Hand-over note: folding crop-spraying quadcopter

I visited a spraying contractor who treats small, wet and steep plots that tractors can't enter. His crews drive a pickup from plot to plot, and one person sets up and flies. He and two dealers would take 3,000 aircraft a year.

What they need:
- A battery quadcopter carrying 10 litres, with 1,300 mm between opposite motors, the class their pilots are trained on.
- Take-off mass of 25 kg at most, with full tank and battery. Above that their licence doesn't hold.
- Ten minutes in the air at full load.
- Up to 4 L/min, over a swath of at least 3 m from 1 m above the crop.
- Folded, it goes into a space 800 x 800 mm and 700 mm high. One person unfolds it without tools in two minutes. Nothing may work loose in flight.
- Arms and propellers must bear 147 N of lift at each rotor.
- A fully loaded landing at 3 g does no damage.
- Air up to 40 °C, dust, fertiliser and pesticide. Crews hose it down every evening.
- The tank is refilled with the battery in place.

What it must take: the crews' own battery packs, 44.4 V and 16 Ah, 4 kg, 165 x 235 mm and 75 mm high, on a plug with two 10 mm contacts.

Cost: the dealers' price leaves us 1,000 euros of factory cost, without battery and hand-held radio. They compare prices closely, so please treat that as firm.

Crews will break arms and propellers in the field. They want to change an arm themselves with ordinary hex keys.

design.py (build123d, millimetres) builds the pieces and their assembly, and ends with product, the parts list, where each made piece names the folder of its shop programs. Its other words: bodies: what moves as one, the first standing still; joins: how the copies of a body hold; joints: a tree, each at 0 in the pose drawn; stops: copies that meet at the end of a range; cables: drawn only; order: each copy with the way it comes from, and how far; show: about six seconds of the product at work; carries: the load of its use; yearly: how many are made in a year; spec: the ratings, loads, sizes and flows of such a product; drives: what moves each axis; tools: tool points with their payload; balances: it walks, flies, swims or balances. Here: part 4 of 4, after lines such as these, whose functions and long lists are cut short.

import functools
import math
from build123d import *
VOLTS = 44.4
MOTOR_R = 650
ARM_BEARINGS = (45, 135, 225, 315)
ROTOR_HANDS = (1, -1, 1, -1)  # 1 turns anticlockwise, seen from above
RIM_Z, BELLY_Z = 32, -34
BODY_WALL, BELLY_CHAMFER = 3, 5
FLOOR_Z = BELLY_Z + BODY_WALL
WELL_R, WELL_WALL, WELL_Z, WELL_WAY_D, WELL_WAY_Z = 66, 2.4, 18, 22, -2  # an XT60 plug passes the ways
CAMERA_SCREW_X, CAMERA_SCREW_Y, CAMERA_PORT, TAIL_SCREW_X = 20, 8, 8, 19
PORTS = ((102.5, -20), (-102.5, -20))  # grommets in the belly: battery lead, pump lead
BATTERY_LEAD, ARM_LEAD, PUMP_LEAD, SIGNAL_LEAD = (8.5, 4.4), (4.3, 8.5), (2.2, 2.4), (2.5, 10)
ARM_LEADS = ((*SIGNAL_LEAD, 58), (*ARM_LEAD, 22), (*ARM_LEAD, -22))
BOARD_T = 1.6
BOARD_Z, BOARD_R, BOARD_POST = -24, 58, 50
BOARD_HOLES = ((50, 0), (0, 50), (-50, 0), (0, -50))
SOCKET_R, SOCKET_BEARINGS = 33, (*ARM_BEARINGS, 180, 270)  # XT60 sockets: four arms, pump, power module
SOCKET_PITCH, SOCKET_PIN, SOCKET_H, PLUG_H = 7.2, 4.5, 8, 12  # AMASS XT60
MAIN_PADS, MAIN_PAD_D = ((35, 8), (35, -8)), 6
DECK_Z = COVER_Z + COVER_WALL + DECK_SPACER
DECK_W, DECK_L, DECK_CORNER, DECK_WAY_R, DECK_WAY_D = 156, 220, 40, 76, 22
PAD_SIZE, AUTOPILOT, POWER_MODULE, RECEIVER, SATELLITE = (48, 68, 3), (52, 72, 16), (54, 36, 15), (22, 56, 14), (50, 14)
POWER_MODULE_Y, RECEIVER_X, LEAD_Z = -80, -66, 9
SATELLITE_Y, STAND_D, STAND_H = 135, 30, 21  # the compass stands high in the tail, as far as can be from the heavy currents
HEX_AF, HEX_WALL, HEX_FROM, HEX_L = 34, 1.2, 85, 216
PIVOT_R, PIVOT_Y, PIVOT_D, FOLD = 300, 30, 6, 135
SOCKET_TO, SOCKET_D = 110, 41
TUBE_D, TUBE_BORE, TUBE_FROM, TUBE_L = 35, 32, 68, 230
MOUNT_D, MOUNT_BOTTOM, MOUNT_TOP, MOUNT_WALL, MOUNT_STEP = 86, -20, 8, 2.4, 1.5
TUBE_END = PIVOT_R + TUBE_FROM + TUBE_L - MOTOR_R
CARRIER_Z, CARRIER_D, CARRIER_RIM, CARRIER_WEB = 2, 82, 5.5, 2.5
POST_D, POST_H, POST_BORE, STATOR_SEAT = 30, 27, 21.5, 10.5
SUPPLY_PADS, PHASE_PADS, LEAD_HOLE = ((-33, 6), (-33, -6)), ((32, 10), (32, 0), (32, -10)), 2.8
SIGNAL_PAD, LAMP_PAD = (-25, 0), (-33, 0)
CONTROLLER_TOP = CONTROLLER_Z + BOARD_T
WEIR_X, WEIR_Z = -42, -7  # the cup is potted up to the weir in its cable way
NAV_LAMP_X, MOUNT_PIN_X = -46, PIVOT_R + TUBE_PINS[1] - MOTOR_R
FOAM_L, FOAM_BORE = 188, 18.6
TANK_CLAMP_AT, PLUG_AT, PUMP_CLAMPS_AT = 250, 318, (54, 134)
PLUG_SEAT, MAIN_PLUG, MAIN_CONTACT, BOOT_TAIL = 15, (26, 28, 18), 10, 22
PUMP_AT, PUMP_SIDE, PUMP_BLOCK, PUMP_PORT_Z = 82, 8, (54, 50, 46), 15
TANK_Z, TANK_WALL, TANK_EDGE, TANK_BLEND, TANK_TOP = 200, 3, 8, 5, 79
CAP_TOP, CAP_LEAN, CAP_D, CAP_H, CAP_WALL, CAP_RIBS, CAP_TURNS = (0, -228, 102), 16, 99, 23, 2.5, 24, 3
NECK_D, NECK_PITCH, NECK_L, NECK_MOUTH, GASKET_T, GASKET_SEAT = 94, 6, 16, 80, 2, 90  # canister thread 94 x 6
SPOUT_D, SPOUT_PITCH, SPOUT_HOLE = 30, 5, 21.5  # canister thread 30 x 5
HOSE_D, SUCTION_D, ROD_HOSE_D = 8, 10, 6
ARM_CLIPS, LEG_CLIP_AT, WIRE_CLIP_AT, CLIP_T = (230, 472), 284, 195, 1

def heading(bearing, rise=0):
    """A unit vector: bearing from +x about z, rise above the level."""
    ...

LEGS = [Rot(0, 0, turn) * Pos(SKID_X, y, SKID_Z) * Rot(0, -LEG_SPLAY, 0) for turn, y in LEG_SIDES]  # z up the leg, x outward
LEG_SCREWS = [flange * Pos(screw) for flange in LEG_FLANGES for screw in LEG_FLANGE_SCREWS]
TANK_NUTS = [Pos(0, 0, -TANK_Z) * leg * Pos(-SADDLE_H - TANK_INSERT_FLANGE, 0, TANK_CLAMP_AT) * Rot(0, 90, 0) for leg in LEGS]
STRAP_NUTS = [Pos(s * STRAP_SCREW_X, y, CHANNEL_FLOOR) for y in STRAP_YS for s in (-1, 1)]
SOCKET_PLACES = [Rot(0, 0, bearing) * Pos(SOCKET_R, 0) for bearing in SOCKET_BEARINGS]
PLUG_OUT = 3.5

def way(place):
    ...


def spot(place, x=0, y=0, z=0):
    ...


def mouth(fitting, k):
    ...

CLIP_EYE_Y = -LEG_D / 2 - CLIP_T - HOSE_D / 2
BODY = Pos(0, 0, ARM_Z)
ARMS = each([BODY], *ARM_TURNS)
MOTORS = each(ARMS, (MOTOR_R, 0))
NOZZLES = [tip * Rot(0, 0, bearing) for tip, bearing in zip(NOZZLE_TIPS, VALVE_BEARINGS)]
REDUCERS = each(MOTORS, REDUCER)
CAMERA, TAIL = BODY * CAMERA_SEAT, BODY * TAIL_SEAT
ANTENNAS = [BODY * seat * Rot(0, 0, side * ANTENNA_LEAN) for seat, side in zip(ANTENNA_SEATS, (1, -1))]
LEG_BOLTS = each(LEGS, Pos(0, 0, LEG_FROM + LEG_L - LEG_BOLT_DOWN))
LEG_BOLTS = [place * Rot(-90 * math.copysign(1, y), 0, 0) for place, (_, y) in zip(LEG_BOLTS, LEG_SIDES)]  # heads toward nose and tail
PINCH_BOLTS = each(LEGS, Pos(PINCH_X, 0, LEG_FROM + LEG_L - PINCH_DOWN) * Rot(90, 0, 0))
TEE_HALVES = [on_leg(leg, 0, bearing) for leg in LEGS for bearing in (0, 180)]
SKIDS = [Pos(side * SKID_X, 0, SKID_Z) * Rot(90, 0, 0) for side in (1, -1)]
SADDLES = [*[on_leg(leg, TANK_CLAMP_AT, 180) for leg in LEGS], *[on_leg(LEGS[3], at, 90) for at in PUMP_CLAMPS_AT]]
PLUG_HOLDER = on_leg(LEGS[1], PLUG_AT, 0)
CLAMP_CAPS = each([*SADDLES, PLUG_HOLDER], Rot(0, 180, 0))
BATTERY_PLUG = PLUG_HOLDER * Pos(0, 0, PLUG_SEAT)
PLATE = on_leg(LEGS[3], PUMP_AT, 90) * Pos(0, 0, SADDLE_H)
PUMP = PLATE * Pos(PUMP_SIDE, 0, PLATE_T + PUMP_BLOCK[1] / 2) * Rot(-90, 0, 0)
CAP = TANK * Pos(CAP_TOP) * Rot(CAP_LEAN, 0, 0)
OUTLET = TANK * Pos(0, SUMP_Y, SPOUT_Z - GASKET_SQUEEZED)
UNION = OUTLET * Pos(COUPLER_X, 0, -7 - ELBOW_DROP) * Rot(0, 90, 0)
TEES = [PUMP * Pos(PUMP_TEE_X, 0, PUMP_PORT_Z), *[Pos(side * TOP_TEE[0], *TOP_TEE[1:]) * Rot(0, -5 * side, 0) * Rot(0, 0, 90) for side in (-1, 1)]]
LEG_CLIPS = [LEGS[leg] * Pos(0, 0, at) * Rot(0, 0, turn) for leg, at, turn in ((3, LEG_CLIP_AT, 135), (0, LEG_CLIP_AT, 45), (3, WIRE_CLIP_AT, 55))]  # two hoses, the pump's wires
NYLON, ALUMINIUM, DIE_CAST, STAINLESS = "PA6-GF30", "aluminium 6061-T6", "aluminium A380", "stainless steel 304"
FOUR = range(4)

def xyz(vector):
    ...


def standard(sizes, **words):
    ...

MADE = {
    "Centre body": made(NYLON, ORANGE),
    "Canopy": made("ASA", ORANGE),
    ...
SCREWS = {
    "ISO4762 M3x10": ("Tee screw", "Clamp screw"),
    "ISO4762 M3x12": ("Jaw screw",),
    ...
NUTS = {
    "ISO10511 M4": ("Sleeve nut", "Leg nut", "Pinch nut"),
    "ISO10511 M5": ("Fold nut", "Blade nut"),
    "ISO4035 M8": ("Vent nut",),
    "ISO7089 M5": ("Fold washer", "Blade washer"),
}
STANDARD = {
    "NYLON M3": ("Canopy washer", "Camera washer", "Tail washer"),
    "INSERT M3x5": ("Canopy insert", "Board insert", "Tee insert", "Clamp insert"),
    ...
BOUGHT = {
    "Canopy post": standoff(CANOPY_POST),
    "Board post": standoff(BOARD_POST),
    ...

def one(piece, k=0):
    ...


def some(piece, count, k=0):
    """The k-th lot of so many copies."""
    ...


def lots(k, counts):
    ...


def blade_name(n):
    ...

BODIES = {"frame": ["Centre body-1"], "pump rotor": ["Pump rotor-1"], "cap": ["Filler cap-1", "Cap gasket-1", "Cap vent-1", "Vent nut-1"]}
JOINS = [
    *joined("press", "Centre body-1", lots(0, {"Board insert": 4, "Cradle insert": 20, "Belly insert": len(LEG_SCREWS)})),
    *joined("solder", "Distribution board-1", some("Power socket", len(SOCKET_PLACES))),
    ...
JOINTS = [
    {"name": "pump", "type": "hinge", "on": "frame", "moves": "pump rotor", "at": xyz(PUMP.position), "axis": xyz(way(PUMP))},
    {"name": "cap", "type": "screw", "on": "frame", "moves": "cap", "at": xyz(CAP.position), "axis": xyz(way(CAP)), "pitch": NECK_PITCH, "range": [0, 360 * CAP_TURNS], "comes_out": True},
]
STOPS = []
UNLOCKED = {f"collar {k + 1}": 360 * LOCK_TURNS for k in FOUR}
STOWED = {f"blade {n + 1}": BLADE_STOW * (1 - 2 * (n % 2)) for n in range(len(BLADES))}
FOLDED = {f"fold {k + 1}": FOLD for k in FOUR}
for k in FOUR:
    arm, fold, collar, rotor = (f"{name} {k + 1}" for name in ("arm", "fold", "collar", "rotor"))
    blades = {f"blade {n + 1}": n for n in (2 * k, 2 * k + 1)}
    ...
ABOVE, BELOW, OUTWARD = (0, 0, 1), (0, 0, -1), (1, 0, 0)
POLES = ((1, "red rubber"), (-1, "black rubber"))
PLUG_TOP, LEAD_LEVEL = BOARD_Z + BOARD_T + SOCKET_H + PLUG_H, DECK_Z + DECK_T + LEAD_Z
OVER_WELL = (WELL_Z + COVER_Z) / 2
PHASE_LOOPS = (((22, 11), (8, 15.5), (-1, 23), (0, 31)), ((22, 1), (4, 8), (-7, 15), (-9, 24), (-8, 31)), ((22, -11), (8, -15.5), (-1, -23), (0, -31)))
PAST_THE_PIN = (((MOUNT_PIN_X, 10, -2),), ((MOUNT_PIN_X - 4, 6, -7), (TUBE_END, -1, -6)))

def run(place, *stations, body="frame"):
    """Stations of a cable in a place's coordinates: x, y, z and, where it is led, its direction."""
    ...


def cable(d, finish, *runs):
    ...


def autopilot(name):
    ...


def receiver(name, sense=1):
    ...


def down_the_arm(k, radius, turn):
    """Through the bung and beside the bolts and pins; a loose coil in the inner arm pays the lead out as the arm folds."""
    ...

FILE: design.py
def arm_cables(k):
    def in_motor(*stations):
        return run(MOTORS[k], *stations, body=f"arm {k + 1}")

    signal, *supply = (down_the_arm(k, radius, turn) for _, radius, turn in ARM_LEADS)
    leads = [cable(SIGNAL_LEAD[0], "grey rubber", run(BODY, autopilot(f"motor {k + 1}")), run(ARMS[k], (62, 0, LEAD_LEVEL), (DECK_WAY_R - 2, 0, DECK_Z - 2, BELOW), (DECK_WAY_R + 1, 3, 14)),
                   signal, in_motor((MOUNT_PIN_X - 1, 4.5, 0.5), (TUBE_END, 2, -1.5), (-36, 0, -1.5, OUTWARD), (*SIGNAL_PAD, CONTROLLER_TOP, BELOW)))]
    for (s, colour), pad, inside, beside_pin in zip(POLES, SUPPLY_PADS, supply, PAST_THE_PIN):
        leads.append(cable(ARM_LEAD[0], colour, run(ARMS[k], (SOCKET_R, s * SOCKET_PITCH / 2, PLUG_TOP, ABOVE), (SOCKET_R + 14, s * 3, 10, OUTWARD), (WELL_R, 2.5 + s * 2.3, 1.5 + s * 1.2)),
                           inside, in_motor(*beside_pin, (WEIR_X, pad[1], -2.5, OUTWARD), (*pad, CONTROLLER_TOP, (1, 0, -4)))))
        leads.append(cable(1.2, colour, in_motor((LAMP_PAD[0], s, CONTROLLER_TOP, ABOVE), (WEIR_X + 1.5, s, WEIR_Z + 2, (-1, 0, 0)), (NAV_LAMP_X, s, MOUNT_BOTTOM + 3.5, BELOW))))
    for pad, (*loop, window) in zip(PHASE_PADS, PHASE_LOOPS):
        leads.append(cable(ARM_LEAD[0], "black rubber", in_motor((*pad, CONTROLLER_TOP, ABOVE), *[(x, y, -4.5) for x, y in loop], (*window, CARRIER_Z + STATOR_SEAT - 3, ABOVE))))
    return leads


def arm_hose(k):
    """From the tee at the top of a front leg, under the arm and past its hinge, to the spray rod."""
    side, front = math.copysign(1, heading(ARM_BEARINGS[k]).X), ARM_BEARINGS[k] > 180
    start = mouth(TEES[2 if side > 0 else 1], 0 if front else 2)
    bend = [(side * 156, -96, 388)] if front else [(side * 150, 0, 362), (side * 156, 70, 366), (side * 152, 125, 384)]
    inner, outer = (-(size + HOSE_D) / 2 - CLIP_T for size in (HEX_AF, TUBE_D))
    return cable(HOSE_D, "#8e918c plastic", run(start, (0, 0, 0, ABOVE), (0, 0, 13, ABOVE)), run(Location(), *bend), run(ARMS[k], (ARM_CLIPS[0], 0, inner, OUTWARD), (PIVOT_R - 30, 13, -27)),
                 run(ARMS[k], (PIVOT_R + 45, 10, -31), (PIVOT_R + SOCKET_TO, 3, -28), (ARM_CLIPS[1], 0, outer, OUTWARD), (MOTOR_R - 100, 0, -36), body=f"arm {k + 1}"),
                 run(mouth(REDUCERS[k], 0), (0, 0, 13, BELOW), (0, 0, 0, BELOW), body=f"arm {k + 1}"))


def battery_lead(s, colour, pad):
    d, gap = BATTERY_LEAD[0], s * BATTERY_LEAD[1]
    x, y = PORTS[0][0], PORTS[0][1] + gap
    return cable(d, colour, run(BODY, (*pad, BOARD_Z + BOARD_T, ABOVE), (BOARD_HOLES[0][0], pad[1], 17, (1, 0, 0.8)), (WELL_R + 2, gap - 3, OVER_WELL, (1, -0.25, 0)), (x, y, FLOOR_Z + 6, BELOW), (x, y, BELLY_Z - 4, BELOW)),
                 run(Location(), (116, -30 + gap, 332), (143, -22 + 0.5 * gap, 301 + gap)), run(BATTERY_PLUG, (-MAIN_PLUG[0] / 2 - BOOT_TAIL, gap, MAIN_PLUG[2] / 2, OUTWARD)))


def to_the_pump(s):
    """Through the left grommet and down the front left leg; s is the wire's place in the bundle."""
    x, y, gap = *PORTS[1], PUMP_LEAD[1] * s
    return [*run(BODY, (x, y + gap, FLOOR_Z + 6, BELOW), (x, y + gap, BELLY_Z - 4, BELOW)),
            *run(LEGS[3], (11, -8 - gap, 310), (14.5, -gap, TANK_CLAMP_AT, BELOW)), *run(LEG_CLIPS[2], (-gap, CLIP_EYE_Y, 0, BELOW)),
            *run(LEGS[3], (-gap, -14.5, PUMP_CLAMPS_AT[1], BELOW), (-18, -8, 100 + gap), (-40, 22, 78 + gap)),
            *run(PUMP, (38, 4 + gap, -29), (21, gap, -42, (-1, 0, 0)))]


CABLES = [
    *[lead for k in FOUR for lead in arm_cables(k)],
    *[battery_lead(s, colour, pad) for (s, colour), pad in zip(POLES, MAIN_PADS)],
    *[cable(PUMP_LEAD[0], "black rubber", run(BODY, (-SOCKET_R, s * SOCKET_PITCH / 2, PLUG_TOP, ABOVE), (-48, s * 6, 18), (-WELL_R - 2, s * 4, OVER_WELL, (-1, 0, 0)), (-94, s * 2.4 - 12, 8)), to_the_pump(s)) for s, _ in POLES],
    cable(2, "black rubber", run(BODY, autopilot("pump"), (-50, -14, LEAD_LEVEL + 8), (-80, -18, LEAD_LEVEL + 7), (-104, -20, 15)), to_the_pump(0)),
    *[cable(2.2, colour, run(BODY, (s * SOCKET_PITCH / 2, -SOCKET_R, PLUG_TOP, ABOVE), (s * 6, -48, 18), (s * 7, -WELL_R - 2, OVER_WELL, (0, -1, 0)), (s * 7, -100, OVER_WELL + 1),
                             (s * 7, -DECK_L / 2 - 7, DECK_Z, ABOVE), (s * 7, POWER_MODULE_Y - POWER_MODULE[1] / 2 - PLUG_OUT, LEAD_LEVEL, (0, 1, 0)))) for s, colour in POLES],
    cable(3.5, "grey rubber", run(BODY, autopilot("power"), (0, POWER_MODULE_Y + POWER_MODULE[1] / 2 + PLUG_OUT, LEAD_LEVEL, (0, -1, 0)))),
    cable(3, "grey rubber", run(BODY, autopilot("satellite"), (0, SATELLITE_Y - SATELLITE[0] / 2 - PLUG_OUT, LEAD_LEVEL + STAND_H, (0, 1, 0)))),
    cable(3, "grey rubber", run(BODY, autopilot("radio"), receiver("autopilot", -1))),
    cable(3, "grey rubber", run(BODY, autopilot("tail"), (46, 18, LEAD_LEVEL + 6, (0, 1, 0)), (44, 104, LEAD_LEVEL), (24, 138, 18)), run(TAIL, (0, 0, -BODY_WALL - 10, ABOVE))),
    cable(3, "grey rubber", run(BODY, receiver("camera"), (-46, -108, LEAD_LEVEL - 2), (-22, -134, 26)), run(CAMERA, (0, CAMERA_SCREW_Y, -8, ABOVE), (0, CAMERA_SCREW_Y, 0, ABOVE))),
    cable(1.8, "black rubber", run(BODY, receiver("left"), (-112, -5, 26)), run(ANTENNAS[1], (0, 0, -9, ABOVE))),
    cable(1.8, "black rubber", run(BODY, receiver("right"), (-89, 16, LEAD_LEVEL + 8, ABOVE), (-80, 16, LEAD_LEVEL + 16, OUTWARD), (60, 6, LEAD_LEVEL + 13), (112, -5, 26)), run(ANTENNAS[0], (0, 0, -9, ABOVE))),
    *[arm_hose(k) for k in FOUR],
]


# ---------------------------------------------------------------- order of assembly

def put(names, side=None, travel=20, **words):
    """One step; side is where the copies come from, a direction or a place's z."""
    step = {"put": [names] if isinstance(names, str) else names, **words}
    return step if side is None else step | {"from": xyz(way(side) if isinstance(side, Location) else side), "travel": travel}


def built(name, side, travel, *steps, **words):
    return [{"group": name, "steps": list(steps)}, put("@" + name, side, travel, **words)]


def with_inserts(host, inserts, place, side):
    return built(host.lower() + " with inserts", side, 30, put(host), put(inserts, place, 8))


def body_steps():
    return [
        put("Centre body-1"),
        put(lots(0, {"Board insert": 4, "Cradle insert": 20}), ABOVE, 70),
        put(lots(0, {"Belly insert": len(LEG_SCREWS), "Battery grommet": 1, "Pump grommet": 1}), BELOW),
        put(["Camera housing-1", "Camera hood-1", "Camera lens-1", *some("Lamp lens", 2)], CAMERA),
        *[put(names, path=[xyz(way(CAMERA) * -12), [0, 0, 50]]) for names in (["Camera bush-1", *some("Camera washer", 2)], some("Camera screw", 2))],
        put("Status lamp-1", path=[xyz(way(TAIL) * -10), [0, 0, 50]]),
        put("Tail gasket-1", TAIL), put("Tail lens-1", TAIL), put(some("Tail washer", 2), TAIL), put(some("Tail screw", 2), TAIL), put("USB bung-1", TAIL),
        *[step for k, seat in enumerate(ANTENNAS) for step in (put(one("Antenna", k), seat), put(one("Antenna nut", k), path=[xyz(way(seat) * -10), [0, 0, 50]]))],
        *built("distribution board", ABOVE, 70, put("Distribution board-1"), put(some("Power socket", len(SOCKET_PLACES)), ABOVE)),
        put(some("Board post", 4), ABOVE, 70),
    ]


def leg_steps(k):
    down = -way(LEGS[k])
    return [put(one("Leg socket", k), BELOW), put(some("Belly screw", 4, k), BELOW, 70), put(one("Leg", k), down, 40),
            put(one("Leg bolt", k), LEG_BOLTS[k], 50), put(one("Leg nut", k), path=[xyz(way(LEG_BOLTS[k]) * -25), [0, 0, -400]]),
            put(one("Pinch bolt", k), path=[xyz(way(PINCH_BOLTS[k]) * 40), [0, 0, -400]]), put(one("Pinch nut", k), path=[xyz(way(PINCH_BOLTS[k]) * -25), [0, 0, -400]])]


def clamp_steps(k):
    return [put(one("Clamp cap", k), CLAMP_CAPS[k], 25), put(some("Clamp screw", 2, k), CLAMP_CAPS[k], 25)]


def saddle_steps(k):
    screw = [*some("Tank screw", 4), *some("Plate screw", 2)][k]
    return [*with_inserts(one("Clamp saddle", k), some("Clamp insert", 2, k), SADDLES[k], CLAMP_CAPS[k]), put(screw, CLAMP_CAPS[k], 35)]


def tank_steps():
    return built("tank", BELOW, 300, put("Tank-1"), *[put(one("Tank insert", k), nut) for k, nut in enumerate(TANK_NUTS + STRAP_NUTS)], *[step for k in FOUR for step in saddle_steps(k)],
                 put(some("Battery strap", 2), ABOVE), put(some("Strap washer", 4), ABOVE), put(some("Strap screw", 4), ABOVE),
                 *built("outlet cap", BELOW, 20, put("Outlet cap-1"), put(["Outlet strainer-1", "Strainer rim-1"], ABOVE), lead=SPOUT_PITCH, at=xyz(OUTLET.position)), put("Outlet elbow-1", BELOW),
                 *built("inlet strainer", CAP, 45, put("Inlet strainer-1"), put("Cap gasket-2", -way(CAP), 45)),
                 *built("filler cap", CAP, 20, put("Filler cap-1"), put("Cap gasket-1", -way(CAP), 30), put("Cap vent-1", CAP), put("Vent nut-1", -way(CAP), 30),
                        lead=NECK_PITCH, at=xyz(CAP.position)))


def pump_steps():
    return built("pump", PLATE, 60, put("Pump plate-1"), put(some("Clinch nut", 2), PLATE), put(["Pump case-1", "Pump rotor-1"], PLATE),
                 put(some("Pump screw", 4), -way(PLATE)), *saddle_steps(4), *saddle_steps(5))


def skid_steps(side):
    outer, inner = ([4 * side + n for n in pair] for pair in ((0, 2), (1, 3)))

    def halves(numbers):
        return [step for n in numbers for step in with_inserts(one("Tee half", n), some("Tee insert", 2, n), TEE_HALVES[n], TEE_HALVES[n])]

    return [*halves(inner), put(one("Skid", side), TEE_HALVES[outer[0]], 30), *halves(outer), *[put(some("Tee screw", 2, n), TEE_HALVES[n]) for n in outer + inner],
            *[put(one("Skid sleeve", 2 * side + n), way(SKIDS[side]) * s, FOAM_L + 5) for n, s in enumerate((1, -1))]]


def motor_steps(k):
    """The shaft is pressed through the upper bearing onto a tubular anvil, which reaches the inner ring through the empty lower seat and guides the shaft.
    The lower bearing follows, pressed on both rings at once, while the shaft is backed at its head and the stator's yoke through the bell's windows."""
    def bearing(n):
        return [one("Bearing outer ring", 2 * k + n), one("Bearing inner ring", 2 * k + n)]

    rotor = built(f"rotor {k + 1}", ABOVE, 40, put(one("Rotor bell", k)), put(one("Rotor shaft", k), ABOVE, 50), put(one("Magnet ring", k), BELOW, 45))
    motor = built(f"motor {k + 1}", ABOVE, 30, put(one("Stator carrier", k)), put(bearing(1), ABOVE),
                  put([one("Stator core", k), one("Stator windings", k)], ABOVE, 30), *rotor, put(bearing(0), BELOW), put(one("Shim ring", k), BELOW), put(one("Circlip", k), BELOW))
    return built(f"power unit {k + 1}", heading(ARM_BEARINGS[k]), 50, put(one("Motor mount", k)), put(one("Navigation lamp", k), BELOW), put(one("Thermal pad", k), ABOVE, 45),
                 put(one("Controller board", k), ABOVE, 45), put(some("Controller screw", 2, k), ABOVE, 45),
                 put(one("Rod holder", k), BELOW), *[put(some(f"Holder {name}", 2, k), BELOW, 60) for name in ("spacer", "washer", "screw")],
                 put(one("Potting", k), in_place="poured"), *motor, put(some("Carrier screw", 4, k), BELOW, 40))


def arm_steps(k):
    """An arm is built and wired on the bench. The power unit comes with its leads and their plugs, which a cord draws through the tubes, past the open fold.
    The bung closes round the leads and is pushed home, and the finished arm goes into the body plugs first; it comes out again after five screws."""
    out = heading(ARM_BEARINGS[k])
    arm = built(
        f"arm {k + 1}", out, 90, put(one("Inner arm", k)), put(one("Arm boot", k), out, 150),
        put(one("Inner hose clip", k), out, 80), put(one("Inner hinge", k), out, 45), put(some("Sleeve bolt", 2, k), ABOVE, 55),
        put(one("Transport bracket", k), BELOW, 35), put(some("Sleeve nut", 2, k), BELOW),
        *built(f"folding arm {k + 1}", out, 60, put(one("Outer hinge", k)), put(one("Folding tube", k), out, 50), put(one("Tube pin", 2 * k), ABOVE, 45)),
        put(one("Fold bolt", k), ABOVE, 50), put(one("Fold washer", k), BELOW), put(one("Fold nut", k), BELOW),
        *built(f"lock collar {k + 1}", out, 280, put(one("Lock collar", k)), put(one("Collar ring", k), out)), put(one("Outer hose clip", k), out, 135),
        *motor_steps(k), put(one("Tube pin", 2 * k + 1), ABOVE, 45), put(one("Mount cap", k), ABOVE, 45), put(some("Jaw screw", 4, k), ABOVE, 50), put(one("Arm bung", k), -out, 60))
    return [*arm, *built(f"arm clamp {k + 1}", ABOVE, 40, put(one("Arm clamp", k)), put(one("Canopy insert", k), ABOVE)),
            put(lots(k, {"Cradle screw": 4, "Cross bolt": 1, "Canopy post": 1}), ABOVE, 60)]


def deck_steps():
    return [
        put(some("Power plug", len(SOCKET_PLACES)), ABOVE, 70), *built("board cover", ABOVE, 50, put("Board cover-1"), put(some("Deck spacer", 4), ABOVE)),
        *built("avionics", ABOVE, 30, put("Avionics deck-1"), put(["Damping pad-1", "Power module-1", "Radio receiver-1", "Satellite receiver-1"], ABOVE), put("Flight controller-1", ABOVE)),
        put(some("Deck screw", 4), ABOVE, 30),
    ]


def rod_steps(k):
    """The hose is pushed over the barb and crimped in the open; then the rod is threaded over it."""
    return built(f"spray rod {k + 1}", BELOW, 50, put(lots(k, {"Nozzle body": 1, "Nozzle cap": 1, "Nozzle tip": 1})), put(one("Rod hose", k), ABOVE, 30),
                 put(one("Nozzle clamp", k), along=one("Rod hose", k)), put(one("Spray rod", k), along=one("Rod hose", k)), put(one("Nozzle screw", k), NOZZLES[k] * Rot(-90, 0, 0)),
                 put(lots(k, {"Hose reducer": 1, "Inlet collar": 1, "Outlet collar": 1}), REDUCERS[k], 15))


def hose_steps():
    left, away = -way(UNION), -way(mouth(TEES[0], 2))
    return [
        put("Sump hose-1", left), put("Hose clamp-1", left, 35), put(["Suction union-1", *some("Union collar", 2)], left),
        put("Suction hose-1", in_place="threaded"), put("Suction clamp-1", in_place="threaded"), put("Delivery hose-1", away), put("Delivery clamp-1", away, 25),
        put(["Hose tee-1", *some("Tee collar", 3)], away), put("Riser hose-1", in_place="threaded"), put("Loop hose-1", in_place="threaded"),
        *[put([one("Hose tee", k), *some("Tee collar", 3, k)], path=[xyz(way(TEES[k]) * 14), [side * 40, 0, 0]]) for k, side in ((1, -1), (2, 1))],
    ]


def propeller_steps(k):
    washers = some("Friction washer", 4, k)
    blades = [step for n in (2 * k, 2 * k + 1) for step in built(f"bushed blade {n + 1}", ABOVE, 40, put(blade_name(n)), put(one("Blade bush", n), ABOVE))]
    return [*built(f"propeller {k + 1}", ABOVE, 20, put(one("Propeller hub", k)), put(washers[::2], ABOVE), *blades,
                   put(washers[1::2], ABOVE), put(one("Hub plate", k), ABOVE), put(some("Blade bolt", 2, k), ABOVE, 30), put(some("Blade washer", 2, k), BELOW), put(some("Blade nut", 2, k), BELOW)),
            put(some("Hub screw", 4, k), ABOVE, 40)]


ORDER = [
    *body_steps(),
    *[step for k in FOUR for step in leg_steps(k)],
    *[put(one("Leg hose clip", k), -way(clip), LEG_CLIP_AT) for k, clip in enumerate(LEG_CLIPS)],
    *tank_steps(), *[step for k in FOUR for step in clamp_steps(k)],
    *pump_steps(), *clamp_steps(4), *clamp_steps(5),
    *built("battery plug", PLUG_HOLDER, 40, put("Plug holder-1"), put(some("Clamp insert", 2, 6), PLUG_HOLDER, 40), put(["Battery plug-1", "Plug boot-1"], PLUG_HOLDER, 25),
           put("Plug screw-1", CLAMP_CAPS[6], 25)), *clamp_steps(6),
    *skid_steps(0), *skid_steps(1),
    *[step for k in FOUR for step in arm_steps(k)],
    *deck_steps(),
    *[step for k in FOUR for step in rod_steps(k)],
    *hose_steps(),
    *built("canopy", ABOVE, 150, put("Canopy-1"), put("Body seal-1", BELOW)), put(some("Canopy washer", 4), ABOVE, 60), put(some("Canopy screw", 4), ABOVE, 60),
    *[step for k in FOUR for step in propeller_steps(k)],
]


def spinning(turns):
    return {f"rotor {k + 1}": 360 * turns * hand for k, hand in enumerate(ROTOR_HANDS)}


def flow(start, end, bore, bar):
    return {"of": "water", "bar": bar, "in": xyz(start), "out": xyz(end), "bore": bore}


product = {
    "name": "Folding crop-spraying quadcopter, 10 L",
    "yearly": 3000,
    "pieces": {**{name: {"folder": name.lower().replace(" ", "_"), **words} for name, words in MADE.items()},
               **standard(SCREWS, material=STAINLESS, finish="blackened steel"), **standard(NUTS, material=STAINLESS, finish="stainless steel"), **standard(STANDARD), **BOUGHT},
    "bodies": BODIES,
    "joins": JOINS,
    "joints": JOINTS,
    "stops": STOPS,
    "drives": [*[{"joint": f"rotor {k + 1}", "by": [one("Stator core", k), one("Magnet ring", k)], "rated": 2.5, "peak": 5, "speed": 26640} for k in FOUR],
               {"joint": "pump", "by": ["Pump case-1", "Pump rotor-1"], "rated": 0.15, "peak": 0.3, "speed": 18000}],
    "tools": [{"on": "Tank-1", "at": [0, 0, TANK_Z], "payload_kg": 10}],
    "balances": True,
    # Rails
    #   44.4 V, 70 A in hover, 212 A for seconds: 12S pack -> 220 A anti-spark plug -> two 6 AWG leads -> distribution board -> six XT60 sockets.
    #   The pack brings its own protection. Pump and power module have a 5 A fuse each on the board; the controllers limit their own current.
    #   5 V 3 A and 12 V 2 A: fused power module -> flight controller -> receivers, tail light, camera and its lamps.
    #   12 V 0.3 A and 3.3 V: made on each controller board, for gate drivers, navigation lamp and processor.
    # Loads
    #   Each motor, 53 A at its peak: XT60 -> two 12 AWG wires in the arm -> controller board -> three phase leads; throttle pulses by the grey lead.
    #   Pump, 1.4 A, driver built in: XT60 -> two wires down the front left leg, with the flight controller's pulse lead between them.
    #   Sensors: gyros, accelerometers and barometer in the flight controller; satellite receiver, radio and camera each on a keyed multicore lead.
    #   No brakes or encoders: the controllers work the angle out from the phase currents. No stop button: the radio disarms, lost pulses stop the motors, the plug isolates.
    "cables": CABLES,
    "order": ORDER,
    "show": [
        {"move": {**spinning(4), "pump": 1440}, "seconds": 2, "steady": True},
        {"move": {**STOWED, **UNLOCKED, "cap": 360 * CAP_TURNS}, "seconds": 1},
        {"move": FOLDED, "seconds": 1.2},
        {"move": dict.fromkeys(FOLDED, 0), "seconds": 1.2},
        {"move": dict.fromkeys([*STOWED, *UNLOCKED, "cap"], 0), "seconds": 1},
        {"move": {**spinning(8), "pump": 2880}, "seconds": 2, "steady": True},
    ],
    "carries": [{"on": ["Tank-1"], "newtons": 140}],  # ten litres and the battery
    "spec": {
        "grams": 10750,
        "volts": VOLTS,
        "loads": [{"on": one("Propeller hub", k), "newtons": 147, "way": [0, 0, 1]} for k in FOUR],
        "flows": [flow(spot(OUTLET, z=8), spot(PUMP, 25, 0, PUMP_PORT_Z), 1.5, 0),  # from behind the mesh
                  *[flow(spot(PUMP, -25, 0, PUMP_PORT_Z), mouth(TEES[k], 0).position, 3, 3.5) for k in (1, 2)],
                  flow(mouth(REDUCERS[0], 0).position, spot(NOZZLES[0], z=-50), 2, 3.5)],
    },
}
